## Background
A builder of packing lines needs a fast overhead picker: a three-arm delta robot that hangs over a belt and sets light, flat goods, such as wafers, into trays. The builder's service partners look after the lines at the customers' sites. About 200 robots a year are planned.

## Goals
- Working space 1200 mm across and at least 200 mm high.
- Payload 1 kg besides the gripper, with peaks of 13 g. It repeats the 25/305/25 mm pick cycle all day in a hall at up to 25 °C, without a fan.
- Repeatability 0.1 mm.
- A first gripper that lifts thin, flat wafers by vacuum.
- The arms hold when power fails, and a person at the robot can free them by hand while 24 V is on.
- A motor or brake can be changed with the robot hanging and its arms on.
- Works cost at most 14,000 euros, without the control cabinet.

## Constraints
- The customer's frame has three M12 fixing points on a 660 mm circle and two 10 mm dowels on a 696 mm circle. It is open above the robot.
- Services come from above: M23 plugs and an 8 mm air hose at 6 bar. The cabinet gives 24 V and has three 400 V servo amplifiers of 15 A peak.
- Tools fit ISO 9409-1-31.5-4-M5.
- The fixed body stays within a 900 mm circle. Robot and gripper weigh at most 85 kg.
- IP65, washed down daily. No lubricant may reach the goods.
- The maker is a precision machine shop. No single tool may cost more than 15,000 euros, and assembly has no fitters for shimming or hand-fitting.

## Design

All heights count from the mounting face, so the robot is drawn standing on its pads. In service it hangs the other way up.

## What 13 g over a 1200 mm circle asks

1. **Load.** Payload, gripper and platform come to 2.3 kg, so 13 g is 2.3 × 13 × 9.81 = 293 N. I take 300 N.

2. **Links.** The shoulders lie 200 from the centre. Upper arms are 315 and forearms 900. At the far rim, 900 beyond the shoulders, a wrist is 1175 from its shoulder, and the links reach 1215. A 270 arm would fall short. At the side of the circle the forearm leans asin(600/900) = 42°, within the ball joints' 45°. An 800 forearm would need 49°.

3. **Travel.** Each shoulder turns 158°: 48° toward the base and 110° away. Working depths from 670 to 900 beyond the shoulders use 7° to 153° of that.

## Turning an arm at 193 rpm with 280 N m

4. **Geared motor.** I rate each shoulder at 280 N m peak and 1160°/s. An 85 mm frameless motor gives 10 N m at 12 A, a 28th of the peak torque, so direct drive is out. Complete servo-gear units would take a large share of 14,000 euros. I buy motor, brake, encoder and bearings, and make the gearbox.

5. **Two stages in one ring.** The ratio is 31:1, which puts 1160°/s at 6000 rpm. One stage in a 100-tooth ring would need a sun of 3.3 teeth. With suns of 20 and 24 teeth, the same ring gives 6 × 5.17. Peak is 10 × 31 = 310 N m before losses, and rated torque 3.6 × 31 = 112. I count on 280 and 105.

6. **Play without fitting.** The output planets' teeth are 0.01 thicker than the ring's gaps, and the ring's free end is a thin tube that yields. The other meshes leave about 0.75 arc minute at the arm, or 0.07 mm at the elbow.

7. **Output carrier.** Shaft and planet cage are one piece of 42CrMo4. At 280 N m each of four pins carries 280/(4 × 0.0248) = 2.8 kN, held in both cage walls, with two needle bearings to share it.

8. **Output bearings.** Two 70 × 90 × 10 angular contact bearings stand back to back. At peak torque a rod pair pulls 280/(0.315 × sin 34°) = 1.6 kN at the far rim. That acts 45 in front of the first bearing, and the two are 16 apart, so the first sees about 1.6 × 61/16 = 6.1 kN if I ignore the help of the contact angle. Nearer the side of the circle the pair leans 39° and pulls 1.45/cos 39° = 1.9 kN, of which 1.2 kN lies along the shoulder axis. On the 315 arm that tilts the shaft with 380 N m, which bearings so close together hold only by their contact angle. The short spacing keeps the drive compact; stiffness needs a test, and life a sum from the bearings' ratings. If either falls short, they must move apart.

9. **Holding.** A spring-applied brake of 3.2 N m holds 99 N m at the arm. A button on the base's crown feeds the brakes from the 24 V supply. The encoder keeps its count without a battery.

## A base that is also the heat sink

10. **Cast aluminium.** A welded stainless base would be heavier, conduct heat badly and add seams to wash. A die for a 796 mm part breaks the tool limit. I sand-cast A356 with 10 mm walls.

11. **Heat path.** Each drive passes through a 25 mm rear wall. Its 109.8 body lies in heat paste in a 110 bore. Motor heat flows forward through the shield into that wall. I estimate 155 W of loss per drive and housings near 90 °C. That burns a hand, and the towers that take up this heat will be little cooler, so each tower has a 50 × 60 hot-surface sign on its flat outer side, and each cover has one on its flat end. The cooling time printed on them must be measured before release. The towers' outside must also be measured in the full cycle and prove safe for the brief touch of a hand that reaches for the release button. By this estimate they won't, so they need a guard there, which isn't in the model yet.

12. **Ends of travel.** The folded arm rests on a polyurethane buffer. At full stretch a horn on the hub meets another at radius 72, which takes 280/0.072 = 3.9 kN from the motor, and about 6 kN when it stops the arm at full speed, on a solid rib of the crown.

## Light links that wash clean

13. **Upper arm.** Carbon composite would be lighter, but 600 hand-laid arms a year don't suit the cost aim. A hollow A356 casting with 3.7 mm walls sees about 21 MPa at 60 mm from the shoulder: 889 N × 255 mm over 10.7 cm³. The sideways pull adds 1.2 kN × 255 mm over 8.8 cm³, or 35 MPa. The two add up to 56 MPa, to be checked against the casting's fatigue strength before release.

14. **Forearms.** High-modulus carbon tube, 14 × 11, buckles at π² × 230,000 × 1167/900² = 3.3 kN. That is 1.7 times the 1.9 kN of a pair, even if one rod took it all. The same tube in aluminium buckles at 1.0 kN, below the 1.2 kN that I estimate on one rod at 13 g.

15. **Dry joints.** Stainless 20 mm balls run in PTFE-filled acetal liners without grease. Springs near both ends draw each pair of rods onto the balls with 9.3 N/mm × 10.4 mm = 97 N, and let a socket come off in a crash. Two ties keep the rods from bowing.

16. **Platform and gripper.** The platform is milled from 7075 with the standard tool face. The gripper is a grooved plate on a hollow neck, which also carries a nylon disc.

## Leads and hoses

17. No motor cable moves. Power and feedback cables run inside the base to six M23 sockets in the lid. A seventh socket for 24 V and control, the air unions and a breather sit beside them. Three 6 mm hoses, for vacuum, blow-off and sensing, leave the crown and follow the arms. Their last loops reach the rim and mustn't be shortened.

## Making 200 a year

- Base and upper arms: sand-cast with draft, stock on machined faces, then milled. The base's pads and rim are cut first and locate the rest.
- Housings, shafts, crossbars, studs and rod ends: turned, then milled or drilled. In each housing with a bearing, its seat is cut in one holding with the bore or spigot that must run true to it.
- Suns and planets: hobbed, carburised and flank-ground by an outside gear shop. The ring is broached and nitrided.
- Drive covers: 600 a year justify a simple two-plate mould, so the flutes and walls have draft.
- Lid, ties and load rings: laser-cut. Gaskets: die-cut.
- Bought: motors, brakes, encoders, bearings, seals, carbon tubes, ejector, connectors, buffers, signs and pendant.

## Assembly and service

1. Build the gearbox: bearings, output shaft, lock nut, planets through the cage windows, ring, then the input carrier.
2. Build the motor, brake and encoder on the bench.
3. Put gearboxes in from the arm side, fit the stop buffers on the crown, then put motors in from the cover side, with paste.
4. Fit the towers' signs, the outer buffers, the outlet and the release button, connect the lid on its service loops and close it.
5. Screw on arms and covers, stick on the covers' signs, then leak-test.
6. Bond the rods in a jig, then fit liners, rods, springs and ties.
7. Fit tool and hoses. Zero each arm with a 6 mm pin through its horn.

For service, the same pin holds the arm, and four screws free a cover. The brake is to come off behind its hood, once the leads allow it. Six long screws free the motor, which draws out backward while the arm stays on. The joint is then resealed and the encoder zeroed.

## Check against the brief

- Working space: met, 1200 × 230 against 1200 × 200.
- 1 kg at 13 g, all day: to be tested. I estimate 104 N m rms on the worst drive against 105 rated, which leaves almost no margin. If the rating doesn't hold in a 90 °C housing, the motor must grow.
- Repeatability 0.1 mm: to be tested. The 0.07 of gear play at the elbow can become about 0.27 at the platform, at the deepest rim, if the arms take it up in opposite senses; then the gears need less play.
- Wafer gripper: to be tested. At 0.6 bar its 3300 mm² of grooves pull 200 N. With friction of 0.3 that holds 60 N sideways, and 1 kg at 13 g needs 128, so heavy goods need another tool.
- Holding: met, 99 N m against about 10 from the 2.3 kg and the arm itself. Release: the button opens the brakes, but the push that the gears then need is to be tested.
- Brake change: not shown. The hood carries the motor's connector, and the leads have no slack to draw it off over the brake, so they must be longer or unplug. Motor change: to be tested, because the motor's six screws also clamp the gear ring, which must stay behind when the sealed joint is parted.
- Frame, services and tool face: met, with M12 on 660, dowels on 696, M23 sockets, an 8 mm air union and a 31.5-4-M5 face. The motors take 12 A peak of 15.
- Body and mass: met, 796 of 900 mm and 75.6 of 85 kg.
- IP65: to be tested. Lubricant: the joints are dry, and the gears hold food-grade grease between lip seals, whose tightness is to be tested.
- Cost and tool limit: not costed. Cast arms, a sand-cast base and the shop's own gearbox serve them, but both must be priced before release.
- No hand-fitting: met, without shims. Planets are sorted into sets and pins paired with their needle bearings by measuring, and the lock nut is set to a measured drag.
- Other weak spots: output bearings close together under a sideways pull, hot housings, dependence on a gear shop, and rod loads that rise steeply at the deepest rim, so I set the controller to stop the platform at 900 beyond the shoulders.

design.py (build123d, millimetres) builds the pieces and their assembly, and ends with product, the parts list, where each made piece names the folder of its shop programs. Its other words: bodies: what moves as one, the first standing still; joins: how the copies of a body hold; joints: a tree, each at 0 in the pose drawn; stops: copies that meet at the end of a range; loops: pins that close a linkage; couples: gears, screws, belts and cables; springs: their two ends; cables: drawn only; order: each copy with the way it comes from, and how far; show: about six seconds of the product at work; beside: lies by the product; yearly: how many are made in a year; spec: the ratings, loads, sizes and flows of such a product; drives: what moves each axis; tools: tool points with their payload; tolerances: datums, sizes and fits that matter, by piece. Part 1 of 4:

FILE: design.py
"""Three-axis delta picker, 1200 mm working circle."""

import functools
import math
from bisect import bisect
from itertools import accumulate

from build123d import *
from build123d.topology import topo_explore_connected_faces


# ---- Links. In an arm's frame x points outward and the motor lies toward -y.
ARM_BEARINGS = (180, 300, 60)
SHOULDER_RADIUS, SHOULDER_HEIGHT = 200, 305
UPPER_ARM, FOREARM = 315, 900
BALL_SPACING, WRIST_RADIUS = 90, 45
FOLD, STRETCH = 48, 110  # the arm's travel toward the base and away from it
MID_STROKE = 90  # where two arms stand for the third to use its whole travel
ELBOW_RADIUS = SHOULDER_RADIUS + UPPER_ARM * math.cos(math.radians(FOLD))
ELBOW_HEIGHT = SHOULDER_HEIGHT - UPPER_ARM * math.sin(math.radians(FOLD))
FOREARM_LEAN = math.degrees(math.asin((ELBOW_RADIUS - WRIST_RADIUS) / FOREARM))
PLATFORM_HEIGHT = ELBOW_HEIGHT + FOREARM * math.cos(math.radians(FOREARM_LEAN))

# ---- Fits, on the diameter
SLIP, PRESS, BEARING_FIT, BOND, SPIGOT_PLAY, PILOT_PLAY = 0.03, 0.02, 0.008, 0.1, 0.03, 0.1
SHAFT_PRESS = 0.04  # where a press fit carries the motor's torque
PIN_PRESS, NEEDLE_PLAY, PUSH_FIT = 0.02, 0.01, 0.004  # ground planet pins, each paired with its needle bearing; the journal of a miniature bearing
CUP_PRESS, SHRINK = 0.015, 0.09  # off the hole, as bought parts come to size: N6 for needle cups, and a stator in aluminium that runs warm
CLEAR = {3: 3.4, 4: 4.5, 5: 5.5, 6: 6.6}
SEALING_WASHERS = {4: (4.5, 7, 1), 5: (5.7, 10, 1), 16: (16.7, 24, 1.5), 24: (24.7, 32, 2)}  # bonded seals: bore, outside, thickness
WASHER_SEAL, PANEL_SEAL, OUTLET_SEAL = (SEALING_WASHERS[size][2] for size in (5, 16, 24))

# ---- Base
WALL, DRAFT, CORE_EDGE = 10, 1.5, 4
FLANGE_RADIUS, FLANGE_TOP, RIM_BOTTOM, FOOT_BLEND = 398, 36, 8, 10
RIM_STOCK, RIM_EDGE = 2.5, 8  # the rim is milled with the pads, and locates the base for all that is cut after
DECK_TOP, DECK_EDGE, DECK_BLEND = 160, 7, 16
LOBE_CENTRE, LOBE_RADIUS, LOBE_SWEEP = (39, -110), 251, 66
LOBE_ROOT, LOBE_TIP_RADIUS = (62, -150), 22
APRON_TOP_RADIUS, APRON_FOOT_RADIUS, APRON_BLEND = 226, 280, 12
CROWN_TOP, CROWN_INRADIUS, CROWN_SLOPE, CROWN_CORNER, CROWN_EDGE, CROWN_BLEND = 245, 90, 10, 26, 14, 20
TOWER_RADIUS, TOWER_FRONT, TOWER_EDGE, TOWER_BLEND = 85, 4, 9, 8
RELIEF_BEARING, RELIEF_DEPTH, RELIEF_LENGTH = 24, 8, 34  # a facet on the tower's front edge keeps it off the folded forearm
DRIVE_FACE = 45  # from the arm's middle plane to the seat of the drive flange
SEAM_AT, SEAM_LEAN, SEAM_FOOT = 125, 20, -141  # the cover's seam where it crosses the drive axis
SEAM_STOCK, SEAM_WALL = 2.5, 25  # the drive passes through this wall, which leads its heat down to the deck
DRIVE_PILOT, DRIVE_FLANGE, DRIVE_CIRCLE, DRIVE_SCREWS, DRIVE_BOSS = 110, 145, 135, 8, 16
DRIVE_SEAT = DRIVE_FLANGE + 3
WINDOW_WIDTH, WINDOW_END = 44, -110  # the cables' way, under the drive's bore
HATCH_RADIUS, LAND_RADIUS, LAND_FACE, LAND_TOP = 185, 212, 30, 40  # the lid lies flush with the flange's underside
PAD_CIRCLE, PAD_DIAMETER, PAD_THREAD, PAD_DOWEL, PAD_DOWEL_OFFSET = 660, 58, 12, 10, 18
RIB_WIDTH, RIB_BOTTOM, RIBS = 8, 12, 6
DRAIN, CHANNEL, DRAIN_RADIUS, DRAINS_AT = 10, 12, 376, [a + side * 4 for a in ARM_BEARINGS for side in (-1, 1)]  # hung up, each bay between the ribs drains the lid's gutter
LIFT_THREAD, LIFT_RADIUS, LIFTS_AT = 12, 355, [a + 20 for a in ARM_BEARINGS]  # tapped through, for DIN 580 eye bolts on either side
BOSS_DIAMETER, BOSS_BOTTOM = 30, 16  # under the lifting threads
PAD_THREAD_DEPTH, PAD_DOWEL_DEPTH, BUFFER_THREAD_DEPTH, DRIVE_THREAD_DEPTH, COVER_THREAD_DEPTH = 20, 12, 12, 11, 12
BUFFER_RADIUS, BUFFER_DIAMETER, BUFFER_HEIGHT, BUFFER_THREAD, BUFFER_SEAT = 350, 30, 40, 8, FLANGE_TOP - 4  # the folded arm rests on it
BUFFER_RECESS, BUFFER_BOSS = 32, 26  # it stands in a spot face, over a boss on the rib
OUTLET_THREAD, OUTLET_SEAT, OUTLET_CIRCLE = 24, CROWN_TOP + 2, 13
BUTTON_RADIUS, BUTTON_BEARING, BUTTON_THREAD, BUTTON_BOSS = 55, 150, 16, 30  # the brake release faces the work space, in reach of whoever holds the platform
PLATE_SIZE, PLATE_AT, PLATE_TURN = (78, 16, 1), (140, -291), -68
HEAT_SIGN, TOWER_SIGN_AT = (50, 60, 0.5), (-65, 45)  # on the tower's flat outer side: height from the drive's axis, and way back from its seat

# ---- Lid and what it carries
LID_RADIUS, LID_THICKNESS, LID_CIRCLE, LID_SCREWS = 208, 4, 386, 12
LID_SEAL, LID_GROOVE_WIDTH, LID_GROOVE_DEPTH = (400, 3), 4, 2.3
LID_GROOVE_RADIUS = sum(LID_SEAL) / 2
LID_TOP = LAND_FACE
LID_BOTTOM = LID_TOP - LID_THICKNESS
SOCKET_RADIUS, SOCKET_SPREAD, SOCKET_THREAD, BULKHEAD_THREAD, BREATHER_THREAD = 145, 9, 20, 16, 32
POWER_SOCKETS = [a - 45 + SOCKET_SPREAD for a in ARM_BEARINGS]
SIGNAL_SOCKETS = [a - 45 - SOCKET_SPREAD for a in ARM_BEARINGS]
CONTROL_SOCKET, BREATHER, EARTH_BEARING, AIR_BULKHEADS = 195, 170, 70, (310, 325)
EARTH_BAR, EARTH_PITCH, EARTH_WAYS = (96, 12, 8), 16, 4
LUG_SHEET, LUG_BARREL, LUG_LENGTH, LOCK_WASHER, MOTOR_LUG = 0.8, 3.4, 16, 0.6, 11
BOARD_SIZE, BOARD_THICKNESS, BOARD_HOLES, BOARD_AT, STANDOFF = (110, 70), 1.6, (100, 60), (-30, 20), 12
BOARD_PLUGS = {"control": (-38, -20), "button": (-38, 20), "valves": (14, -20), "drive 1": (-18, 22), "drive 2": (4, 22), "drive 3": (26, 22)}
EJECTOR_SIZE, EJECTOR_AT, EJECTOR_HOLES = (90, 30, 50), (20, -70), 70

# ---- Drive cover, in the seam's frame. A row is one section: (way along the skin, top y, top z, bottom y, bottom z, half width).
COVER_TOP, COVER_BOTTOM, COVER_HALF_WIDTH, COVER_FULLNESS = 85, -136, 79, 2.5
COVER_ROWS = [(0, COVER_TOP, 0, COVER_BOTTOM, 0, COVER_HALF_WIDTH), (44, 67, 40, -134.5, 25, 76.5), (94, 42, 84, -132.5, 53, 72), (134, 16, 117, -130, 78, 65), (158, -3, 130, -127, 91, 57),
              (172, -17, 133, -120, 96, 47)]
COVER_WALL, COVER_SEAT, COVER_FLUTE, SLEEVE = 3.2, 4.4, 11, 8
COVER_HOLE, COVER_BLEND = SLEEVE + 0.3, COVER_WALL / 2
COVER_SCREWS = [(x, y) for x in (-56, 56) for y in (48, -99)]
GASKET, GASKET_FITTED, GASKET_WIDTH = 2.4, 1.6, 7  # closed-cell silicone foam; steel sleeves set the squeeze
EARTH_POINT = (34, -113)

# ---- Drive, along its axis from the flange's seat toward the motor. An outline's corner is (diameter, z, chamfer).
# Suns and planets are carburised, their flanks ground to ISO 1328 grade 4 with 0.005 of crowning, and sorted into sets by their size over balls
# The gear room is filled to a third with NSF H1 grease for life (35 g), between a lip seal at each end
MODULE, RING_TEETH = 0.8, 100
# The output planets' teeth are thicker than the ring's gaps by the pinch. The ring's free end is a thin tube that gives way, and presses on each with 400 N:
# that takes up runout, wear and the needles' play, and makes all four share the load either way. The other meshes leave 0.75 minute at the arm
PINCH, SUN_PLAY, BACKLASH = 0.01, 0.006, 0.008  # along the pitch circle: ring to output planet, that to its sun, and off each wheel of the input stage
INPUT_SUN_TEETH, INPUT_PLANETS, OUTPUT_SUN_TEETH, OUTPUT_PLANETS = 20, 3, 24, 4
INPUT_PLANET_TEETH, OUTPUT_PLANET_TEETH = (RING_TEETH - INPUT_SUN_TEETH) // 2, (RING_TEETH - OUTPUT_SUN_TEETH) // 2
INPUT_RATIO, OUTPUT_RATIO = 1 + RING_TEETH / INPUT_SUN_TEETH, 1 + RING_TEETH / OUTPUT_SUN_TEETH
INPUT_ORBIT, OUTPUT_ORBIT = MODULE * (INPUT_SUN_TEETH + INPUT_PLANET_TEETH) / 2, MODULE * (OUTPUT_SUN_TEETH + OUTPUT_PLANET_TEETH) / 2
INPUT_PIN, INPUT_NEEDLE, INPUT_WIDTH, INPUT_PIN_SPIGOT = 8, 12, 9.8, 6
OUTPUT_PIN, OUTPUT_NEEDLE, NEEDLE_WIDTH, OUTPUT_WIDTH = 12, 16, 10, 21.8  # two needle bearings in each planet
OUTPUT_PIN_SEAT = OUTPUT_PIN - 0.015  # bored R7 to the pin, whose size the needles set; this fit alone holds it
PULLER_THREAD, PULLER_DEPTH, PIN_BORE = 6, 7, 5  # an output pin is drawn out by this thread, and its bore vents the seat
STUB_SPLINE, SPLINE_PRESS = 19.6, 0.03  # the output sun's teeth are turned down for the input carrier, which stops against their ends
WASHER, END_PLAY, CHEEK, CARRIER, CARRIER_FLOAT = 1, 0.1, 4, 6, 0.5  # cheek and carrier are ground to thickness, and the whole stack strays 0.35 at most
INPUT_DISC, CHEEK_HOLE = 62, 24
CAGE, CAGE_FRONT, CAGE_WINDOW, CAGE_CORNER, CAGE_WALL = 66, 28, 34, 3, 6  # the output carrier: two walls, joined by four posts
CAGE_ROOM = OUTPUT_WIDTH + 2 * (WASHER + END_PLAY)
CAGE_BACK = CAGE_FRONT + CAGE_ROOM + CAGE_WALL
OUTPUT_FACE, NOSE, FLANGE_FRONT = -17, -15, -8
OUTPUT_BEARING_SIZE, SEAL_LAND, RECESS_FLOOR = (70, 90, 10), 80, -11
PILOT_BEARING_SIZE, PILOT_RELIEF = (8, 16, 5), 14  # pressed on the output sun at the bench, it passes between the planets and slides into its seat
OUTPUT_SEAT, PILOT_SEAT = OUTPUT_BEARING_SIZE[1] - PRESS, PILOT_BEARING_SIZE[1] + SLIP
TIE_DEPTH, OUTPUT_THREAD_DEPTH, HOOD_THREAD_DEPTH, PIN_DEPTH, DOWEL_DEPTH = 11, 10, 7.5, 9, 8
OUTPUT_BEARINGS_AT, LOCK_NUT_AT, PILOT_BEARING_AT = (-5, 11), 21, 22
HOUSING_BACK, RING_FRONT, RING_FLANGE_AT, RING_BACK, CARRIER_AT, INPUT_CHEEK_AT = 27, 28.5, 72, 78, 59, 77
RING_TUBE, RING_SEAT, REGISTER, REGISTER_DEPTH = 86.8, 88, 92, 3
DRIVE_BODY = DRIVE_PILOT - 0.2  # all from the ring housing to the motor's flange lies in the tower's rear bore, bedded in heat paste
SHAFT_FRONT, INPUT_SEAL_AT, INPUT_SEAL, THRUST_RING = 80, 83, (17, 30, 5), (32, 54, 1.5)
THRUST_RING_AT = INPUT_CHEEK_AT + CHEEK + CARRIER_FLOAT
MOTOR_BEARINGS_AT, MOTOR_FRONT, MOTOR_FLANGE, STATOR_AT, ROTOR_AT = (89, 149), 88, 119, 102, 101
HOOD_FRONT, BRAKE_AT, CLIP_AT, SHAFT_END, ENCODER_AT, ENCODER_BACK, HOOD_SHOULDER, HOOD_END = 159, 161, 178, 181, 183, 200, 185, 203
STATOR, STACK, WINDING, END_TURNS, MOTOR_BARREL, SPIGOT, HOOD_BORE = 85, 36, 8, 77, 91, 90, 75
WINDING_AIR = 3  # from the end turns to any metal
STATOR_NOTCH, STATOR_SCREW, STATOR_SCREW_AT = (5.2, 1.5), (5, 12), 112  # a set screw in the stack's notch holds it, however hot its seat runs
ENCODER, ENCODER_CIRCLE, MAGNET, MAGNET_HEIGHT, MAGNET_THREAD, MAGNET_STUD = 36, 26, 10, 4, 4, 5
STATOR_BORE, ENCODER_BORE, FLOATING_SEAT, WAVE_SPRING_AT = STATOR - SHRINK, ENCODER + PILOT_PLAY, 32 + SLIP, 158
TIE_CIRCLE, TIE_SCREWS, SHIELD_SCREWS_AT = 101, 6, (30, 150, 270)
RING_DOWEL, RING_DOWEL_LENGTH, RING_DOWEL_OUT, RING_DOWEL_AT, DOWEL_SLOT = 5, 12, 5, 30, (6, 5.02, 6)  # a spigot centres each joint, and one dowel in a radial slot clocks it
BRAKE_CIRCLE, HOOD_CIRCLE, HOOD_COUNTERBORE, LEAD_RADIUS, LEAD_HOLE, MOTOR_EARTH = 50, 83, 2.5, 33.8, 5.5, 310
CONNECTOR_FLAT, CONNECTOR_AT, CONNECTOR_HOLES, CONNECTOR_HOLE, PLUG_SPACING, PLUG_DROP = 43, 171, 20, 10, 20, 20
KEY, KEY_LENGTH, KEY_DEPTH, KEY_AT, BRAKE_SEAT = 4, 12, 2.5, 170, 12  # DIN 6885 A 4 x 4
CLIP_GROOVE = (11.5, CLIP_AT, CLIP_AT + 1.1)  # DIN 471 12 x 1
OUTPUT_CIRCLE, OUTPUT_RECESS, OUTPUT_DOWEL = 63, 40, 6  # ISO 9409-1, 63 mm circle, M6
OUTPUT_SCREWS_AT, OUTPUT_DOWEL_AT = [22.5 + 45 * k for k in range(1, 8)], 22.5
NUT_THREAD, NUT_PITCH, NUT_DIAMETER, NUT_HEIGHT, NUT_SLOT, NUT_SLOT_DEPTH = 68, 1.5, 77, 6, 6, 2
PILOT_GROOVE, NUT_RELIEF = (107, 5, 7.7), (65.6, 19, 22)  # (diameter, from, to)

GEAR_HOUSING = (
    [(DRIVE_PILOT, NOSE, 1), (DRIVE_PILOT, FLANGE_FRONT), (DRIVE_FLANGE, FLANGE_FRONT, 0.5), (DRIVE_FLANGE, 0, 0.5), (DRIVE_PILOT - PILOT_PLAY, 0), (DRIVE_PILOT - PILOT_PLAY, HOUSING_BACK, 0.5)],
    [(100, NOSE, 0.5), (100, NOSE + 7), (OUTPUT_SEAT, NOSE + 7, 0.5), (OUTPUT_SEAT, 5), (85, 5), (85, 11), (OUTPUT_SEAT, 11), (OUTPUT_SEAT, HOUSING_BACK - REGISTER_DEPTH, 0.5),
     (REGISTER, HOUSING_BACK - REGISTER_DEPTH), (REGISTER, HOUSING_BACK, 0.3)],
)
OUTPUT_SHAFT = (
    [(SEAL_LAND, OUTPUT_FACE, 1), (SEAL_LAND, -9), (75.5, -5), (70 + BEARING_FIT, -5), (70 + BEARING_FIT, 19, 0.5), (NUT_THREAD, 19), (NUT_THREAD, CAGE_FRONT - 1), (CAGE, CAGE_FRONT), (CAGE, CAGE_BACK, 0.5)],
    [(OUTPUT_RECESS, OUTPUT_FACE, 0.5), (OUTPUT_RECESS, RECESS_FLOOR), (0, RECESS_FLOOR), (0, PILOT_BEARING_AT - 2), (PILOT_RELIEF, PILOT_BEARING_AT - 2), (PILOT_RELIEF, PILOT_BEARING_AT),
     (PILOT_SEAT, PILOT_BEARING_AT), (PILOT_SEAT, CAGE_FRONT, 0.5), (CHEEK_HOLE, CAGE_FRONT), (CHEEK_HOLE, CAGE_BACK, 0.5)],
)
LOCK_NUT = ([(NUT_DIAMETER, 0, 0.5), (NUT_DIAMETER, NUT_HEIGHT, 0.5)], [(NUT_THREAD, 0), (NUT_THREAD, NUT_HEIGHT)])
RING_HOUSING = (
    [(REGISTER - SPIGOT_PLAY, HOUSING_BACK - REGISTER_DEPTH + 0.5, 0.3), (REGISTER - SPIGOT_PLAY, HOUSING_BACK), (DRIVE_BODY, HOUSING_BACK, 0.5), (DRIVE_BODY, RING_FLANGE_AT, 0.5)],
    [(RING_SEAT, HOUSING_BACK - REGISTER_DEPTH + 0.5), (RING_SEAT, RING_FLANGE_AT, 0.5)],
)
RING_GEAR = (
    [(RING_TUBE, RING_FRONT, 0.3), (RING_TUBE, RING_FLANGE_AT - 5), (RING_SEAT - SPIGOT_PLAY, RING_FLANGE_AT - 3), (RING_SEAT - SPIGOT_PLAY, RING_FLANGE_AT), (DRIVE_BODY, RING_FLANGE_AT, 0.5),
     (DRIVE_BODY, RING_BACK, 0.5), (SPIGOT - SPIGOT_PLAY, RING_BACK), (SPIGOT - SPIGOT_PLAY, RING_BACK + 2, 0.5)],
    [(80.5, RING_FRONT), (78, RING_FRONT + 1), (78, RING_BACK + 2)],  # the cone leads the teeth over the planets
)
OUTPUT_SUN = [(8 + PUSH_FIT, PILOT_BEARING_AT, 0.5), (8 + PUSH_FIT, 27), (10.4, 27), (10.4, 27.7), ("R", -0.8), (12, 28.5), (MODULE * (OUTPUT_SUN_TEETH + 2), 28.5), (MODULE * (OUTPUT_SUN_TEETH + 2), CARRIER_AT),
              (STUB_SPLINE, CARRIER_AT), (STUB_SPLINE, CARRIER_AT + CARRIER)]
INPUT_SUN = [(MODULE * (INPUT_SUN_TEETH + 2), CARRIER_AT + CARRIER + WASHER), (MODULE * (INPUT_SUN_TEETH + 2), INPUT_CHEEK_AT), (13, INPUT_CHEEK_AT), (13, SHAFT_FRONT), (10 + SHAFT_PRESS, SHAFT_FRONT),
             (10 + SHAFT_PRESS, 114, 0.5)]
OUTPUT_PIN_OUTLINE = [(OUTPUT_PIN + PIN_PRESS, CAGE_FRONT - PIN_DEPTH, 0.8), (OUTPUT_PIN + PIN_PRESS, CAGE_BACK, 0.4)]
INPUT_PIN_OUTLINE = [(INPUT_PIN_SPIGOT + PIN_PRESS, CARRIER_AT + 0.2, 0.4), (INPUT_PIN_SPIGOT + PIN_PRESS, CARRIER_AT + CARRIER), (INPUT_PIN, CARRIER_AT + CARRIER), (INPUT_PIN, INPUT_CHEEK_AT),
                     (INPUT_PIN_SPIGOT + PIN_PRESS, INPUT_CHEEK_AT), (INPUT_PIN_SPIGOT + PIN_PRESS, INPUT_CHEEK_AT + CHEEK - 0.2, 0.4)]
MOTOR_SHIELD = (
    [(DRIVE_BODY, RING_BACK, 1), (DRIVE_BODY, MOTOR_FRONT, 0.5), (STATOR_BORE - SLIP, MOTOR_FRONT), (STATOR_BORE - SLIP, STATOR_AT - WINDING - WINDING_AIR, 0.5),
     (44, STATOR_AT - WINDING - WINDING_AIR), (44, MOTOR_BEARINGS_AT[0] + 10, 0.5)],
    [(SPIGOT, RING_BACK, 0.5), (SPIGOT, RING_BACK + 4), (THRUST_RING[1] + BOND, RING_BACK + 4), (THRUST_RING[1] + BOND, THRUST_RING_AT + THRUST_RING[2]), (INPUT_SEAL[1], THRUST_RING_AT + THRUST_RING[2], 0.3),
     (INPUT_SEAL[1], MOTOR_BEARINGS_AT[0]), (35 - PRESS, MOTOR_BEARINGS_AT[0]), (35 - PRESS, MOTOR_BEARINGS_AT[0] + 10, 0.5)],
)
MOTOR_HOUSING = (
    [(DRIVE_BODY, MOTOR_FRONT, 0.5), (DRIVE_BODY, MOTOR_FLANGE, 0.5), (MOTOR_BARREL, MOTOR_FLANGE), (MOTOR_BARREL, HOOD_FRONT, 0.5), (HOOD_BORE - SLIP, HOOD_FRONT), (HOOD_BORE - SLIP, BRAKE_AT, 0.3)],
    [(STATOR_BORE, MOTOR_FRONT, 0.5), (STATOR_BORE, STATOR_AT + STACK), (END_TURNS + 2 * WINDING_AIR, STATOR_AT + STACK), (END_TURNS + 2 * WINDING_AIR, MOTOR_BEARINGS_AT[1]), (FLOATING_SEAT, MOTOR_BEARINGS_AT[1], 0.5),
     (FLOATING_SEAT, WAVE_SPRING_AT + 1), (27, WAVE_SPRING_AT + 1), (27, BRAKE_AT)],
)
ROTOR_SHAFT = (
    [(15, SHAFT_FRONT), (17 + BEARING_FIT, SHAFT_FRONT + 2.5), (17 + BEARING_FIT, 99), (22, 99), (22, ROTOR_AT), (20 + SHAFT_PRESS, ROTOR_AT), (20 + SHAFT_PRESS, 139, 0.5), (18.5, 139), (18.5, MOTOR_BEARINGS_AT[1]),
     (15 + BEARING_FIT, MOTOR_BEARINGS_AT[1]), (15 + BEARING_FIT, BRAKE_AT + 1, 0.5), (BRAKE_SEAT - SLIP, BRAKE_AT + 1), (BRAKE_SEAT - SLIP, SHAFT_END, 0.3)],
    [(10.5, SHAFT_FRONT), (10.5, 100), (10, 100), (10, 116), (9.8, 116), (9.8, 117), (0, 118.8)],  # relieved under seal and bearing, which the sun's press fit would spread
)
ROTOR_SEATS = [17 + BEARING_FIT, 20 + SHAFT_PRESS, 15 + BEARING_FIT, BRAKE_SEAT - SLIP]
BRAKE_HOOD = (
    [(MOTOR_BARREL, HOOD_FRONT, 0.5), (MOTOR_BARREL, HOOD_SHOULDER, 0.5), (46, HOOD_SHOULDER), (46, HOOD_END, 2)],
    [(HOOD_BORE, HOOD_FRONT, 0.5), (HOOD_BORE, HOOD_SHOULDER - 3), (ENCODER_BORE, HOOD_SHOULDER - 3, 0.5), (ENCODER_BORE, ENCODER_BACK), (0, ENCODER_BACK)],
)

# ---- Upper arm. A row is (x along the arm, y from, y to, half width, fullness).
ARM_ROWS = [(16, -38, 34, 24, 3), (60, -41, 25, 24, 3), (130, -50, 12, 24, 3), (200, -55, 1, 23, 3), (255, -49, -1, 21, 3), (290, -30, 7, 18, 3), (313, -10, 10, 15, 3)]
ARM_WALL, ARM_HOLLOW = 3.7, (28, 280)
HUB_RADIUS, HUB_FRONT, HUB_FACE, HUB_WEB, HUB_SPIGOT = 46, -32, DRIVE_FACE + OUTPUT_FACE, 20, 4
HUB_POCKET, CAP_BORE, CAP_DEPTH, CAP_LEAD = 76, 80, 8, 1
LOAD_RING = (48, HUB_POCKET - 1, 4)  # spreads the screws' pressure on the hub's web
HORN_TURN, HORN_LEAD, HORN_WIDTH, HORN_REACH, HORN_HALF = 180 - STRETCH, 16, 20, 87, 18  # a horn on the hub ends the stretch, when it points at the base's axis
HORN_EDGE, HORN_BLEND, HORN_WEB, HORN_WEB_FOOT = 3, 8, 8, (90, 10)  # a web props it on the arm
ZERO_PIN, ZERO_TURN = 6, HORN_TURN + 5  # through the horn into the drive's flange it holds the arm level, to zero the encoder
TIP_RADIUS, TIP_HALF_WIDTH = 13, 18
PORT_AT, PORT_DIAMETER, PORT_FACE, PORT_SEAT = (232, -30), 18, 20.5, 24
HUB_CAP = (
    [(50, -9), ("R", 50), (88, -3), (88, 0), (CAP_BORE - PILOT_PLAY, 0), (CAP_BORE - PILOT_PLAY, CAP_DEPTH - 0.5, 0.7)],
    [(8, -9), (8, -4), (50, -4), (70, 1), (70, CAP_DEPTH - 0.5)],
)
CAP_GROOVE = (76.5, 2, 4.7)  # the O-ring's friction holds the cap
PRY_RADIUS, PRY_DEPTH = 41, 1.5  # two notches under the rim

# ---- Stop at the stretched end: a buffer that stands under the horn, on a buttress of the crown. It takes the arm's 39 J at full speed with 13 mm and 6 kN
STOP_ARM, STOP_BUFFER_HEIGHT, BUTTRESS, BUTTRESS_LENGTH, BUTTRESS_DRAFT, BUTTRESS_BLEND = 72, 40, 38, 50, 2, 3
STOP_RADIUS, STOP_SEAT = SHOULDER_RADIUS - STOP_ARM, SHOULDER_HEIGHT - HORN_LEAD - STOP_BUFFER_HEIGHT

# ---- Ball joints and forearms
BALL, STUD_NECK, STUD_COLLAR, STUD_FLATS, STUD_REACH, STUD_THREAD = 20, 8.5, 14, 12, 18, 8
STUD_BLEND, STUD_SHOULDER, STUD_END = 1.5, 14, STUD_REACH + 14
CROSSBAR_DIAMETER, CROSSBAR_HALF, CROSSBAR_THREAD_DEPTH = 16, BALL_SPACING / 2 - STUD_REACH, 17
CROSSBAR_COLLAR = 19  # it stops against the boss, and so centres the pair of balls
CROSSBAR = (
    [(STUD_COLLAR, -CROSSBAR_HALF), (CROSSBAR_DIAMETER - BOND, 4 - CROSSBAR_HALF), (CROSSBAR_DIAMETER - BOND, TIP_HALF_WIDTH), (CROSSBAR_COLLAR, TIP_HALF_WIDTH), (CROSSBAR_COLLAR, TIP_HALF_WIDTH + 2),
     (STUD_COLLAR, CROSSBAR_HALF)],
    [(6.8, -CROSSBAR_HALF), (6.8, CROSSBAR_HALF)],
)


def ball_on_neck(ball, neck, blend):
    """The outline of a ball about the origin that is blended into its neck."""
    rise, share = math.sqrt((ball / 2 + blend) ** 2 - (neck / 2 + blend) ** 2), ball / (ball + 2 * blend)
    return [(0, -ball / 2), ("R", ball / 2), (ball, 0), ("R", ball / 2), ((neck + 2 * blend) * share, rise * share), ("R", -blend), (neck, rise)]


BALL_STUD = [*ball_on_neck(BALL, STUD_NECK, STUD_BLEND), (STUD_NECK, 11), (STUD_COLLAR, STUD_SHOULDER), (STUD_COLLAR, STUD_REACH), (STUD_THREAD, STUD_REACH), (STUD_THREAD, STUD_END, 0.8)]
STUD_RELIEF = (6.2, STUD_REACH, STUD_REACH + 2.5)
TUBE, TUBE_BORE, TUBE_OFFSET, TUBE_FROM, TUBE_SPIGOT = 14, 11, 2, 58, 28
SOCKET_SPHERE, SOCKET_NECK, SOCKET_MOUTH, SOCKET_BACK, SOCKET_HOLE, SOCKET_FLATS_TO = 14, 9, -2.5, 9, 15, 15
SOCKET_BLEND, SOCKET_SHANK, SOCKET_LEAD = 2, 25, 0.4
# The liner is a slit ring that springs over the ball and reaches well past its equator; the socket, pushed over it, shuts it. 1.2 kN in a rod press it with 14 MPa
LINER_DIAMETER, LINER_BACK, LINER_SLIT, LINER_PRESS, LINER_PLAY = 23, 7, 2, 0.06, 0.06
LINER_RADIUS = (BALL + LINER_PLAY + LINER_PRESS) / 2  # the socket closes the liner by its whole interference, which leaves the play
ROD_END = (
    [*ball_on_neck(2 * SOCKET_SPHERE, SOCKET_NECK, SOCKET_BLEND), (SOCKET_NECK, 16), (TUBE, SOCKET_SHANK), (TUBE, TUBE_FROM), (TUBE_BORE - BOND, TUBE_FROM), (TUBE_BORE - BOND, TUBE_FROM + TUBE_SPIGOT, 0.5)],
    [(0, TUBE_FROM), (7, TUBE_FROM + 1.3), (7, TUBE_FROM + TUBE_SPIGOT)],
)
LINER = (
    [(LINER_DIAMETER + LINER_PRESS, SOCKET_MOUTH), (LINER_DIAMETER + LINER_PRESS, LINER_BACK, 0.5)],
    [(2 * math.sqrt(LINER_RADIUS**2 - SOCKET_MOUTH**2), SOCKET_MOUTH), ("R", LINER_RADIUS), (2 * math.sqrt(LINER_RADIUS**2 - LINER_BACK**2), LINER_BACK)],
)
SPRINGS_AT, TIES_AT = (50, FOREARM - 50), (260, 700)
FORK_SHEET, FORK_INSIDE, FORK_WIDTH, FORK_REACH, FORK_BEND, FORK_PIN, HOOK_HOLE, HOOK_SPAN = 1.5, 16, 12, 17, 1.5, 3, 5.5, 10
FORK_HOLE, FORK_PIN_LENGTH, BUSH_LENGTH, BUSH_FLANGE = 4.5, 22, 3, (7.5, 0.75)  # each leg turns on a flanged plastic bush
SPRING_WIRE, SPRING_DIAMETER, SPRING_COILS, SPRING_FREE = 2.5, 17, 12, 49  # it pulls about 100 N, and takes no set when a socket comes off its ball
HOOK_INSIDE, HOOK_BRIDGE = SPRING_DIAMETER - 2 * SPRING_WIRE, HOOK_SPAN - HOOK_HOLE
HOOK_RISE = (HOOK_INSIDE - math.sqrt(HOOK_INSIDE**2 - HOOK_BRIDGE**2)) / 2  # each hook arches over the bridge between its fork's holes, and bears on their edges
SPRING_FITTED = round(BALL_SPACING - 2 * (FORK_REACH - HOOK_RISE) + SPRING_WIRE, 1)
COLLAR_RADIUS, COLLAR_LENGTH, COLLAR_FACE, COLLAR_PAD, EYE_AT, EYE_RADIUS, EYE_HOLE = 9.5, 14, 13, 9, (-4, -12), 5.2, 7.5
TIE_WIDTH, TIE_THICKNESS, TIE_PIVOT, TIE_SHOULDER = 11, 5, 4, 6.1  # DIN 923 M3 x 6; the springs bow the rods against each tie with about 25 N, and it buckles at 200

# ---- Platform and tool, from the plane of the six balls
PLATFORM_FLATS, LUG_RADIUS, LUG_EDGE, LUG_HALF_WIDTH, TOOL_FACE = 56, 11.5, 10, TIP_HALF_WIDTH, 24
PLATFORM_POCKET, PLATFORM_FLOOR, PORT_HEIGHT, PORT_DRILL, PORT_THREAD_DEPTH, SIDE_PORTS = 44, 7, 17, 2.5, 5, (0, 120)
TOOL_CIRCLE, TOOL_RECESS, TOOL_RECESS_DEPTH, TOOL_SCREWS_FROM, TOOL_DOWEL, TOOL_DOWEL_DEPTH = 31.5, 20, 4, 60, 5, 6  # ISO 9409-1-31.5-4-M5
DISC_DIAMETER, DISC_HEIGHT, DISC_EDGE = 212, 14, 5
DISC_WALL, DISC_HUB, DISC_RIBS, DISC_AT, NECK_SHANK = 2.5, 48, 6, TOOL_FACE + 0.5, 40
DISC_DRAIN, DISC_DRAIN_RADIUS = 6, 65  # one in each pocket
NECK_DIAMETER, NECK_TOP, GRIPPER_DIAMETER, GRIPPER_THICKNESS = 44, 74, 156, 5
GROOVE_WIDTH, GROOVE_DEPTH, GROOVE_RADII, GROOVE_TURN, GRIPPER_SINK = 4, 1, (35, 62), TOOL_SCREWS_FROM + 45, 11.6
AIR_WAY, TOOL_SEAL, TOOL_GLAND, TOOL_SCREW_SUNK = 6, (10, 1.5), 1.2, 0.2
RECESS_AT, TOOL_POCKET = TOOL_FACE - TOOL_RECESS_DEPTH, TOOL_SEAL[0] + 2 * TOOL_SEAL[1]
TOOL_NECK = (
    [(TOOL_RECESS - SLIP, RECESS_AT + 0.2, 0.5), (TOOL_RECESS - SLIP, TOOL_FACE), (NECK_SHANK, TOOL_FACE, 0.5), (NECK_SHANK, DISC_AT + DISC_HEIGHT), (NECK_DIAMETER, DISC_AT + DISC_HEIGHT, 0.5),
     (NECK_DIAMETER, NECK_TOP, 0.5)],
    [(TOOL_POCKET, RECESS_AT + 0.2), (TOOL_POCKET, RECESS_AT + TOOL_GLAND), (AIR_WAY, RECESS_AT + TOOL_GLAND), (AIR_WAY, NECK_TOP - TOOL_GLAND), (TOOL_POCKET, NECK_TOP - TOOL_GLAND), (TOOL_POCKET, NECK_TOP)],
)
OUTLET_DIAMETER, OUTLET_HEIGHT, OUTLET_FOOT, OUTLET_FLATS, OUTLET_FLATS_HEIGHT, OUTLET_THREAD_DEPTH = 34, 30, -14, 30, 10, 7
AIR_OUTLET = [(OUTLET_THREAD, OUTLET_FOOT, 1), (OUTLET_THREAD, 0), (OUTLET_DIAMETER, 0), (OUTLET_DIAMETER, OUTLET_HEIGHT, 2)]
OUTLET_RELIEF = (21.6, -3, 0)

# ---- Pendant and cable set, beside the base
COIL_AT, COIL_TIES, PENDANT_AT, PENDANT_TURN = (-492, -430), (-120, -60), (-489, -408), -19
SET_CABLES, CABLE_ENDS, SET_PLUG = 7, ((-170, -450, 165), (-640, -165, -60)), (26, 62)
PENDANT_SIZE, LEAD_DIAMETER, LEAD_RADII, LEAD_LAYERS = (290, 112, 44), 14, (112, 125, 138), 6


# ---- Shared outlines

def contour(corners, hollow=False):
    """An outline as (radius, z, arc radius) points, with its chamfers cut. ("R", r) between two corners joins them by an arc."""
    arcs = {k + 1: c[1] for k, c in enumerate(corners) if c[0] == "R"}
    plain = [(Vector(c[0] / 2, c[1]), c[2] if len(c) > 2 else 0, arcs.get(k, 0)) for k, c in enumerate(corners) if c[0] != "R"]
    face = Vector(1 if hollow else -1, 0)
    spots = [plain[0][0] + face, *(p for p, _, _ in plain), plain[-1][0] + face]
    points = []
    for k, (p, edge, arc) in enumerate(plain):
        cut = [p + (spots[k + side] - p).normalized() * edge for side in (0, 2)] if edge else [p]
        points += [(q.X, q.Y, arc if n == 0 else 0) for n, q in enumerate(cut)]
    return points


def half_section(outside, inside=None):
    """Half the section of a turned piece, in the XZ plane."""
    outer = contour(outside)
    inner = contour(inside, hollow=True) if inside else []
    first = [] if inner and inner[0][1] == outer[0][1] else [(0, outer[0][1], 0)]
    last = [] if inner and inner[-1][1] == outer[-1][1] else [(0, outer[-1][1], 0)]
    back = [(r, z, -(inner[k + 1][2] if k + 1 < len(inner) else 0)) for k, (r, z, _) in enumerate(inner)][::-1]
    loop = first + outer + last + back
    with BuildSketch(Plane.XZ) as sketch:
        with BuildLine():
            for a, b in zip(loop, loop[1:] + loop[:1]):
                if b[2]:
                    RadiusArc(a[:2], b[:2], -b[2])
                elif a[:2] != b[:2]:
                    Line(a[:2], b[:2])
        make_face()
    return sketch.sketch


def between_rows(rows, x):
    """The row whose first size is x, on curves that pass through the rows without overshoot."""
    rates = [[(v - u) / (b[0] - a[0]) for u, v in zip(a, b)] for a, b in zip(rows, rows[1:])]
    slopes = [rates[0], *([2 * p * q / (p + q) if p * q > 0 else 0 for p, q in zip(a, b)] for a, b in zip(rates, rates[1:])), rates[-1]]
    k = min(bisect([r[0] for r in rows], x), len(rows) - 1) - 1
    h = rows[k + 1][0] - rows[k][0]
    t = (x - rows[k][0]) / h
    return [(1 + 2 * t) * (1 - t) ** 2 * a + t * (1 - t) ** 2 * h * p + t * t * (3 - 2 * t) * b + t * t * (t - 1) * h * q for a, b, p, q in zip(rows[k], rows[k + 1], slopes[k], slopes[k + 1])]


def groove(diameter, start, end):
    """The section of a groove in an outside diameter."""
    with BuildSketch(Plane.XZ) as sketch:
        with Locations((diameter / 2, start)):
            Rectangle(4, end - start, align=Align.MIN)
    return sketch.sketch


def polar(radius, angle):
    return radius * math.cos(math.radians(angle)), radius * math.sin(math.radians(angle))


def circle_of(diameter, angles):
    """Points on a bolt circle; a whole number stands for so many, evenly spaced."""
    return [polar(diameter / 2, a) for a in ([360 / angles * k for k in range(angles)] if isinstance(angles, int) else angles)]


def drilled(points, face, depth, diameter, point=0.0, plane=Plane.XY):
    """Holes from the height face, depth deep (negative: downward), with a short cylinder of the diameter point at their end."""
    way = math.copysign(1, depth)
    with BuildPart(mode=Mode.PRIVATE) as holes:
        with Locations(*[plane * Location((x, y, face), (0 if way > 0 else 180, 0, 0)) for x, y in points]):
            Cylinder(diameter / 2, abs(depth), align=ON_BASE)
            if point:
                with Locations((0, 0, abs(depth))):
                    Cylinder(point / 2, 0.6 * point, align=ON_BASE)
    return holes.part


ON_BASE = (Align.CENTER, Align.CENTER, Align.MIN)
UNDER_TOP = (Align.CENTER, Align.CENTER, Align.MAX)


def tooth_flank(teeth, tip, root, thinner):
    """(radius, half the tooth's angle) along a 20 degree involute, from the root to the tip."""
    base = MODULE * teeth / 2 * math.cos(math.radians(20))
    involute = lambda r: math.tan(a := math.acos(min(base / r, 1))) - a
    half = lambda r: math.degrees((math.pi / 2 - thinner / MODULE) / teeth + involute(MODULE * teeth / 2) - involute(r))
    low = base if base > root + 0.2 else root
    return [(r, half(r)) for r in ([root] if low > root else []) + [low, (low + tip) / 2, tip]]


def gear_outline(teeth, thinner, addendum=1.0, dedendum=1.25):
    """A spur gear's outline, with a tooth on +X."""
    flank = tooth_flank(teeth, MODULE * (teeth / 2 + addendum), MODULE * (teeth / 2 - dedendum), thinner)
    (root, foot), (tip, land) = flank[0], flank[-1]
    edges = []
    for middle in (360 / teeth * k for k in range(teeth)):
        for side in (-1, 1):
            points = [polar(r, middle + side * a) for r, a in flank]
            edges += [Edge.make_three_point_arc(*points[-3:])] + ([Edge.make_line(*points[:2])] if len(points) > 3 else [])
        edges.append(Edge.make_three_point_arc(*(polar(tip, middle + a) for a in (-land, 0, land))))
        edges.append(Edge.make_three_point_arc(*(polar(root, middle + a) for a in (foot, 180 / teeth, 360 / teeth - foot))))
    face = Face(Wire(edges))
    return face if face.normal_at().Z > 0 else -face


RING_FORM = dict(teeth=RING_TEETH, addendum=1.25, dedendum=0.95, thinner=0)
INPUT_SUN_FORM, INPUT_PLANET_FORM = dict(teeth=INPUT_SUN_TEETH, thinner=BACKLASH), dict(teeth=INPUT_PLANET_TEETH, thinner=BACKLASH)
OUTPUT_SUN_FORM, OUTPUT_PLANET_FORM = dict(teeth=OUTPUT_SUN_TEETH, thinner=PINCH + SUN_PLAY), dict(teeth=OUTPUT_PLANET_TEETH, thinner=-PINCH)
STUB_FORM = dict(OUTPUT_SUN_FORM, addendum=(STUB_SPLINE / MODULE - OUTPUT_SUN_TEETH) / 2)
SPLINE_FORM = dict(teeth=OUTPUT_SUN_TEETH, addendum=STUB_FORM["addendum"] - SPLINE_PRESS / 2 / MODULE, dedendum=1.2, thinner=STUB_FORM["thinner"] + SPLINE_PRESS)


# ---- Base

DRIVE_PLANE = Plane((SHOULDER_RADIUS, -DRIVE_FACE, SHOULDER_HEIGHT), (1, 0, 0), (0, -1, 0))
SEAM_PLANE = Plane(Pos(SHOULDER_RADIUS, -SEAM_AT, SHOULDER_HEIGHT) * Rot(90 - SEAM_LEAN, 0, 0))
PADS = [a - 60 for a in ARM_BEARINGS]


def three_times(shape):
    return [Rot(0, 0, a) * shape for a in ARM_BEARINGS]


def slope(angle):
    return math.tan(math.radians(angle))


def inside_corners(part, above=0, below=500):
    """The sharp hollow edges between two heights."""
    def hollow(edge):
        spot = edge.position_at(0.5)
        sides = [Face(face).normal_at(spot) for face in topo_explore_connected_faces(edge, part)]
        return len(sides) == 2 and sides[0].get_angle(sides[1]) > 12 and part.is_inside(spot + (sides[0] - sides[1]).normalized() * 0.3)
    return [edge for edge in part.edges() if above < edge.center().Z < below and hollow(edge)]


def footed(shape, blend=FOOT_BLEND):
    """The shape on a thin plate, blended into it."""
    with BuildPart(mode=Mode.PRIVATE) as body:
        add(shape)
        with Locations((0, 0, FLANGE_TOP)):
            Box(1000, 1000, 5, align=UNDER_TOP)
        fillet(inside_corners(body.solid(), below=FLANGE_TOP + 0.1), blend)
    return body.part


def lobe(inset):
    """A tower and the lobe that sweeps out behind it, as seen from above and from the side."""
    back = SEAM_AT + (SEAM_STOCK - GASKET_FITTED - (SEAM_STOCK + SEAM_WALL) * bool(inset)) / math.cos(math.radians(SEAM_LEAN))
    deck, top = DECK_TOP - inset, SHOULDER_HEIGHT + 120
    with BuildPart(mode=Mode.PRIVATE) as body:
        with BuildSketch() as plan:
            with BuildLine():
                rim = [Vector(LOBE_CENTRE) + Vector(polar(LOBE_RADIUS, -LOBE_SWEEP * t)) for t in (0, 0.5, 1)]
                ThreePointArc(*rim)
                Polyline(rim[2], LOBE_ROOT, (LOBE_ROOT[0], 0), (rim[0].X, 0), rim[0])
            make_face()
            fillet(plan.vertices().sort_by(Axis.Y)[0], LOBE_TIP_RADIUS)
            fillet(plan.vertices().sort_by_distance((*LOBE_ROOT, 0))[0], 40)
            offset(amount=DECK_TOP * slope(DRAFT) - inset, kind=Kind.INTERSECTION)
        extrude(amount=top - 20, taper=DRAFT)
        with BuildSketch(Plane.YZ) as side:
            Polygon((-400, deck), (-back - (SHOULDER_HEIGHT - deck) * slope(SEAM_LEAN), deck), (-back + (top - SHOULDER_HEIGHT) * slope(SEAM_LEAN), top), (-400, top), align=None)
            fillet(side.vertices().group_by(Axis.Y)[0].sort_by(Axis.X)[-1], DECK_BLEND + inset)
        extrude(amount=400, mode=Mode.SUBTRACT)
        fillet(body.faces().filter_by(Axis.Z).sort_by(Axis.Z)[1].edges().sort_by(Axis.Y)[0], CORE_EDGE if inset else DECK_EDGE)
    return body.part


def arch(inset):
    """The same as seen along the drive's axis, from the drive face backward."""
    x, y = polar(TOWER_RADIUS - inset, DRAFT)
    deck = DECK_TOP - inset - SHOULDER_HEIGHT
    root = (-x - (y - deck) * slope(DRAFT), deck)
    with BuildPart(mode=Mode.PRIVATE) as body:
        with BuildSketch(DRIVE_PLANE.offset(-30)) as front:
            with BuildLine():
                ThreePointArc((x, y), (0, TOWER_RADIUS - inset), (-x, y))
                Polyline((-x, y), root, (-SHOULDER_RADIUS, deck), (-SHOULDER_RADIUS, -SHOULDER_HEIGHT), (x + (y + SHOULDER_HEIGHT) * slope(DRAFT), -SHOULDER_HEIGHT), (x, y))
            make_face()
            fillet(front.vertices().sort_by_distance((*root, 0))[0], DECK_BLEND + inset)
        extrude(amount=360)
        split(bisect_by=Plane(DRIVE_PLANE.location * Pos(0, 0, inset - TOWER_FRONT) * Rot(DRAFT, 0, 0)))
        fillet(body.faces().filter_by(GeomType.PLANE).sort_by(Axis.Y)[-1].edges().sort_by(Axis.Z)[-1], CORE_EDGE if inset else TOWER_EDGE)
        if not inset:
            with BuildSketch(Plane((DRIVE_PLANE.location * Rot(90, 0, 0) * Rot(0, RELIEF_BEARING, 0) * Pos(TOWER_RADIUS, -TOWER_FRONT)))):
                Polygon((-RELIEF_DEPTH, 0), (RELIEF_DEPTH, 2 * RELIEF_LENGTH), (RELIEF_DEPTH, -RELIEF_LENGTH), (-2 * RELIEF_DEPTH, -RELIEF_LENGTH), align=None)
            extrude(amount=TOWER_RADIUS, both=True, mode=Mode.SUBTRACT)
    return body.part


def buttress(stock=0):
    """A solid rib on the crown's side, under the stop's buffer."""
    with BuildPart(mode=Mode.PRIVATE) as rib:
        with BuildSketch(Plane.XY.offset(STOP_SEAT + stock)):
            with Locations((STOP_RADIUS - BUTTRESS_LENGTH / 2, 0)):
                SlotCenterToCenter(BUTTRESS_LENGTH, BUTTRESS - 2 * stock * slope(BUTTRESS_DRAFT))
        extrude(amount=DECK_TOP - 4 - STOP_SEAT - stock, taper=-BUTTRESS_DRAFT)
    return rib.part


def mound(inset):
    """The sloping apron, and the three-cornered crown between the towers."""
    lean = (APRON_FOOT_RADIUS - APRON_TOP_RADIUS) / (DECK_TOP - FLANGE_TOP)
    foot = APRON_FOOT_RADIUS + FLANGE_TOP * lean - inset * math.hypot(1, lean)
    with BuildPart(mode=Mode.PRIVATE) as body:
        Cone(foot, foot - (DECK_TOP - inset) * lean, DECK_TOP - inset, align=ON_BASE)
        fillet(body.edges().sort_by(Axis.Z)[-1], CORE_EDGE if inset else CROWN_EDGE)
        with BuildSketch(Plane.XY.offset(CROWN_TOP - inset)) as plan:
            RegularPolygon(CROWN_INRADIUS - inset, 3, major_radius=False, rotation=30)
            fillet(plan.vertices(), CROWN_CORNER - inset)
        extrude(amount=DECK_TOP - 4 - CROWN_TOP, taper=-CROWN_SLOPE)
        fillet(body.faces().sort_by(Axis.Z)[-1].edges(), CORE_EDGE if inset else CROWN_EDGE)
        fillet(inside_corners(body.solid()), CROWN_BLEND + inset)
        if not inset:
            add(three_times(buttress()))
            fillet(inside_corners(body.solid()), BUTTRESS_BLEND)
    return body.part


@functools.cache
def hill():
    """All that rises from the flange."""
    with BuildPart(mode=Mode.PRIVATE) as body:
        add(footed(mound(0), APRON_BLEND))
        add(three_times(footed(lobe(0)) & footed(arch(0))))
        with Locations((0, 0, FLANGE_TOP - 4)):
            Cylinder(FLANGE_RADIUS - WALL, 400, align=ON_BASE, mode=Mode.INTERSECT)
        fillet(inside_corners(body.solid(), above=DECK_TOP + 5), TOWER_BLEND)
    return body.part


@functools.cache
def room():
    """The room under it; inside each tower two thick walls are left that take the drive."""
    with BuildPart(mode=Mode.PRIVATE) as body:
        add(mound(WALL))
        add(three_times(lobe(WALL) & arch(WALL)))
        with Locations(*three_times(DRIVE_PLANE.offset(1).location)):
            Cylinder(TOWER_RADIUS - 3, DRIVE_BOSS, align=ON_BASE, mode=Mode.SUBTRACT)
    return body.part


def floor_section(stock=0):
    """The flange with its turned-down rim, and the raised land for the lid."""
    under, cast = FLANGE_TOP - WALL, FLANGE_RADIUS + RIM_STOCK
    with BuildSketch(Plane.XZ) as sketch:
        with BuildLine():
            Polyline((HATCH_RADIUS, LAND_FACE - stock), (LAND_RADIUS, LAND_FACE - stock), (LAND_RADIUS, LAND_FACE - 3), (LAND_RADIUS + 4, under), (FLANGE_RADIUS - WALL - 1, under),
                     (FLANGE_RADIUS - WALL, RIM_BOTTOM), (cast - 0.5, RIM_BOTTOM), (cast, under), (cast - 0.3, FLANGE_TOP),
                     (LAND_RADIUS + 11, FLANGE_TOP), (LAND_RADIUS + 4, LAND_TOP), (HATCH_RADIUS + 0.4, LAND_TOP), close=True)
        make_face()
        fillet([v for v in sketch.vertices() if abs(v.X - cast + 0.3) < 0.01], RIM_EDGE)
        fillet([v for v in sketch.vertices() if abs(v.X - FLANGE_RADIUS + WALL + 1) < 0.01], 3)
        if not stock:
            Rectangle(FLANGE_RADIUS, DECK_TOP, align=Align.MIN, mode=Mode.INTERSECT)
    return sketch.sketch

def floor(stock=0):
    """Flange, ribs and pads; stock is left on the faces that are milled."""
    with BuildPart(mode=Mode.PRIVATE) as plate:
        revolve(floor_section(stock), Axis.Z)
        with BuildSketch(Plane.XY.offset(FLANGE_TOP - WALL + 1)):
            with PolarLocations((LAND_RADIUS + FLANGE_RADIUS) / 2, RIBS):
                Rectangle(FLANGE_RADIUS - LAND_RADIUS - 12, RIB_WIDTH)
        extrude(amount=RIB_BOTTOM + WALL - FLANGE_TOP - 1, taper=2)
        with Locations(*[(*polar(PAD_CIRCLE / 2, a), -stock) for a in PADS]):
            Cone(PAD_DIAMETER / 2 - 0.05 * stock, PAD_DIAMETER / 2 + 1.5, 30 + stock, align=ON_BASE)
        with Locations(*[(x, y, RIB_BOTTOM) for x, y in BUFFER_HOLES]):
            Cone(BUFFER_BOSS / 2 - 1, BUFFER_BOSS / 2, FLANGE_TOP - WALL + 1 - RIB_BOTTOM, align=ON_BASE)
        with Locations(*[(x, y, BOSS_BOTTOM) for x, y in LIFT_HOLES]):
            Cone(BOSS_DIAMETER / 2 - 1, BOSS_DIAMETER / 2, FLANGE_TOP - WALL + 1 - BOSS_BOTTOM, align=ON_BASE)
    return plate.part


def crown_bosses(stock=0):
    """The seats of the air outlet and the release button."""
    return [Cone(radius, radius - 0.2 * (3 + stock), 3 + stock, align=ON_BASE, mode=Mode.PRIVATE).moved(Pos(*spot, OUTLET_SEAT - 3)) for spot, radius in (((0, 0), 21), (BUTTON_AT, BUTTON_BOSS / 2))]


def channels():
    """From the gutter round the lid out to the drains."""
    with BuildSketch(mode=Mode.PRIVATE) as sketch:
        with Locations(*[Location(polar((LAND_RADIUS + DRAIN_RADIUS) / 2, a), a) for a in DRAINS_AT]):
            SlotCenterToCenter(DRAIN_RADIUS - LAND_RADIUS, CHANNEL)
    return sketch.sketch


def window():
    with BuildSketch(mode=Mode.PRIVATE) as sketch:
        with Locations((0, WINDOW_END / 2)):
            SlotOverall(-WINDOW_END, WINDOW_WIDTH, rotation=90)
    return sketch.sketch


DRIVE_HOLES = circle_of(DRIVE_CIRCLE, [22.5 + 360 / DRIVE_SCREWS * k for k in range(DRIVE_SCREWS)])
DRIVE_DOWEL = circle_of(DRIVE_CIRCLE, [270])
LID_HOLES = circle_of(LID_CIRCLE, [15 + 360 / LID_SCREWS * k for k in range(LID_SCREWS)])
PAD_HOLES, PAD_DOWELS = circle_of(PAD_CIRCLE, PADS), circle_of(PAD_CIRCLE + 2 * PAD_DOWEL_OFFSET, PADS[:2])
BUFFER_HOLES, LIFT_HOLES, DRAIN_HOLES = circle_of(2 * BUFFER_RADIUS, ARM_BEARINGS), circle_of(2 * LIFT_RADIUS, LIFTS_AT), circle_of(2 * DRAIN_RADIUS, DRAINS_AT)
BUTTON_AT, STOP_HOLES = polar(BUTTON_RADIUS, BUTTON_BEARING), circle_of(2 * STOP_RADIUS, ARM_BEARINGS)
BORE_DEPTH = SEAM_AT - DRIVE_FACE + DRIVE_PILOT / 2 * slope(SEAM_LEAN)  # through both walls


def make_base():
    with BuildPart() as base:
        add(hill())
        add(room(), mode=Mode.SUBTRACT)
        add(floor())
        add(crown_bosses())
        for a in ARM_BEARINGS:
            face, seam = (Plane(Rot(0, 0, a) * p.location) for p in (DRIVE_PLANE, SEAM_PLANE))
            with Locations(face):
                Cylinder(DRIVE_SEAT / 2, 12, align=UNDER_TOP, mode=Mode.SUBTRACT)
                Cylinder(DRIVE_PILOT / 2, BORE_DEPTH, align=ON_BASE, mode=Mode.SUBTRACT)
                Cone(DRIVE_PILOT / 2 + 1, DRIVE_PILOT / 2, 1, align=ON_BASE, mode=Mode.SUBTRACT)
            add(drilled(DRIVE_HOLES, 0, DRIVE_THREAD_DEPTH, 5, 4.2, face), mode=Mode.SUBTRACT)
            add(drilled(DRIVE_DOWEL, 0, DOWEL_DEPTH + 1, RING_DOWEL, 4.8, face), mode=Mode.SUBTRACT)
            with Locations(seam * Pos(0, SEAM_FOOT, -GASKET_FITTED)):
                Box(200, 240, 4, align=(Align.CENTER, Align.MIN, Align.MIN), mode=Mode.SUBTRACT)
            extrude(seam * window(), amount=-GASKET_FITTED - SEAM_WALL - 0.5, mode=Mode.SUBTRACT)
            add(drilled([*COVER_SCREWS, EARTH_POINT], -GASKET_FITTED, -COVER_THREAD_DEPTH, 5, 4.2, seam), mode=Mode.SUBTRACT)
        with BuildSketch(Plane.XY.offset(LAND_FACE)):
            Circle(LID_GROOVE_RADIUS + LID_GROOVE_WIDTH / 2)
            Circle(LID_GROOVE_RADIUS - LID_GROOVE_WIDTH / 2, mode=Mode.SUBTRACT)
        extrude(amount=LID_GROOVE_DEPTH, mode=Mode.SUBTRACT)
        add(drilled(LID_HOLES, LAND_FACE, LAND_TOP - LAND_FACE, 5), mode=Mode.SUBTRACT)
        add(drilled(PAD_HOLES, 0, PAD_THREAD_DEPTH, PAD_THREAD, 10.2), mode=Mode.SUBTRACT)
        add(drilled(PAD_DOWELS, 0, PAD_DOWEL_DEPTH, PAD_DOWEL, 9.8), mode=Mode.SUBTRACT)
        extrude(Plane.XY.offset(LAND_FACE) * channels(), amount=-WALL, mode=Mode.SUBTRACT)
        add(drilled(DRAIN_HOLES, LAND_FACE, FLANGE_TOP - LAND_FACE, DRAIN), mode=Mode.SUBTRACT)
        add(drilled(LIFT_HOLES, BOSS_BOTTOM, FLANGE_TOP - BOSS_BOTTOM, LIFT_THREAD), mode=Mode.SUBTRACT)
        add(drilled(BUFFER_HOLES, BUFFER_SEAT, FLANGE_TOP - BUFFER_SEAT, BUFFER_RECESS), mode=Mode.SUBTRACT)
        add(drilled(BUFFER_HOLES, BUFFER_SEAT, -BUFFER_THREAD_DEPTH, BUFFER_THREAD, 6.8), mode=Mode.SUBTRACT)
        add(drilled(STOP_HOLES, STOP_SEAT, -BUFFER_THREAD_DEPTH, BUFFER_THREAD, 6.8), mode=Mode.SUBTRACT)
        add(drilled([BUTTON_AT], OUTLET_SEAT, CROWN_TOP - WALL - OUTLET_SEAT - 1, BUTTON_THREAD), mode=Mode.SUBTRACT)
        add(drilled([(0, 0)], OUTLET_SEAT, CROWN_TOP - WALL - OUTLET_SEAT - 1, OUTLET_THREAD), mode=Mode.SUBTRACT)
    return base.part


# ---- Drive cover

def oval(top, bottom, half_width):
    """A full oval between two points of the plane x = 0."""
    middle, rise = (top + bottom) / 2, (top - bottom) / 2
    bulge = lambda v: math.copysign(abs(v) ** (2 / COVER_FULLNESS), v)
    turns = [math.radians(15 * k - 90) for k in range(24)]
    points = [middle + Vector(half_width * bulge(round(math.cos(t), 9)), 0, 0) + rise * bulge(round(math.sin(t), 9)) for t in turns]
    return Wire([Edge.make_spline(points, periodic=True, parameters=list(range(25)))])


def cover_rim(inset=0.0, z=0.0):
    return oval(Vector(0, COVER_TOP - inset, z), Vector(0, COVER_BOTTOM + inset, z), COVER_HALF_WIDTH - inset)


@functools.cache
def cover_body(wall=0.0):
    """The cover's dome in the seam's frame; with a wall, the room in it."""
    rims, length = [cover_rim(1.05 * wall)], COVER_ROWS[-1][0]
    for way in (length * k / 12 for k in range(1, 13)):
        _, top_y, top_z, low_y, low_z, half_width = between_rows(COVER_ROWS, way)
        top, bottom = Vector(0, top_y, top_z), Vector(0, low_y, low_z)
        across, closing = (top - bottom).normalized(), math.radians(12 + 70 * (way / length) ** 6)
        inward, back = wall * math.cos(closing), Vector(1, 0, 0).cross(across) * (wall * math.sin(closing))
        rims.append(oval(top - across * inward - back, bottom + across * inward - back, half_width - inward))
    return Solid.make_loft(rims)


def cover_flutes(wall=0.0):
    """The four flutes that the screws sit in; with a wall, the plastic round them."""
    with BuildPart(mode=Mode.PRIVATE) as flutes:
        for x, y in COVER_SCREWS:
            with BuildSketch(Plane.XY.offset(-1 if wall else COVER_SEAT)):
                with Locations(Location((x, y), math.copysign(45, y) if x > 0 else math.copysign(135, y))):
                    with Locations((15, 0)):
                        SlotCenterToCenter(30, COVER_FLUTE + 2 * wall)
            extrude(amount=125, taper=-1.2)
    return flutes.part


def cover_room():
    """The flutes' walls are blended into the dome's."""
    flutes = cover_flutes(COVER_WALL)
    inside = cover_body(COVER_WALL).cut(flutes)
    dome = inside.faces().sort_by(SortBy.AREA)[-1]
    return inside.fillet(COVER_BLEND, [edge for edge in dome.edges() if flutes.distance_to(edge @ 0.5) < 0.01])
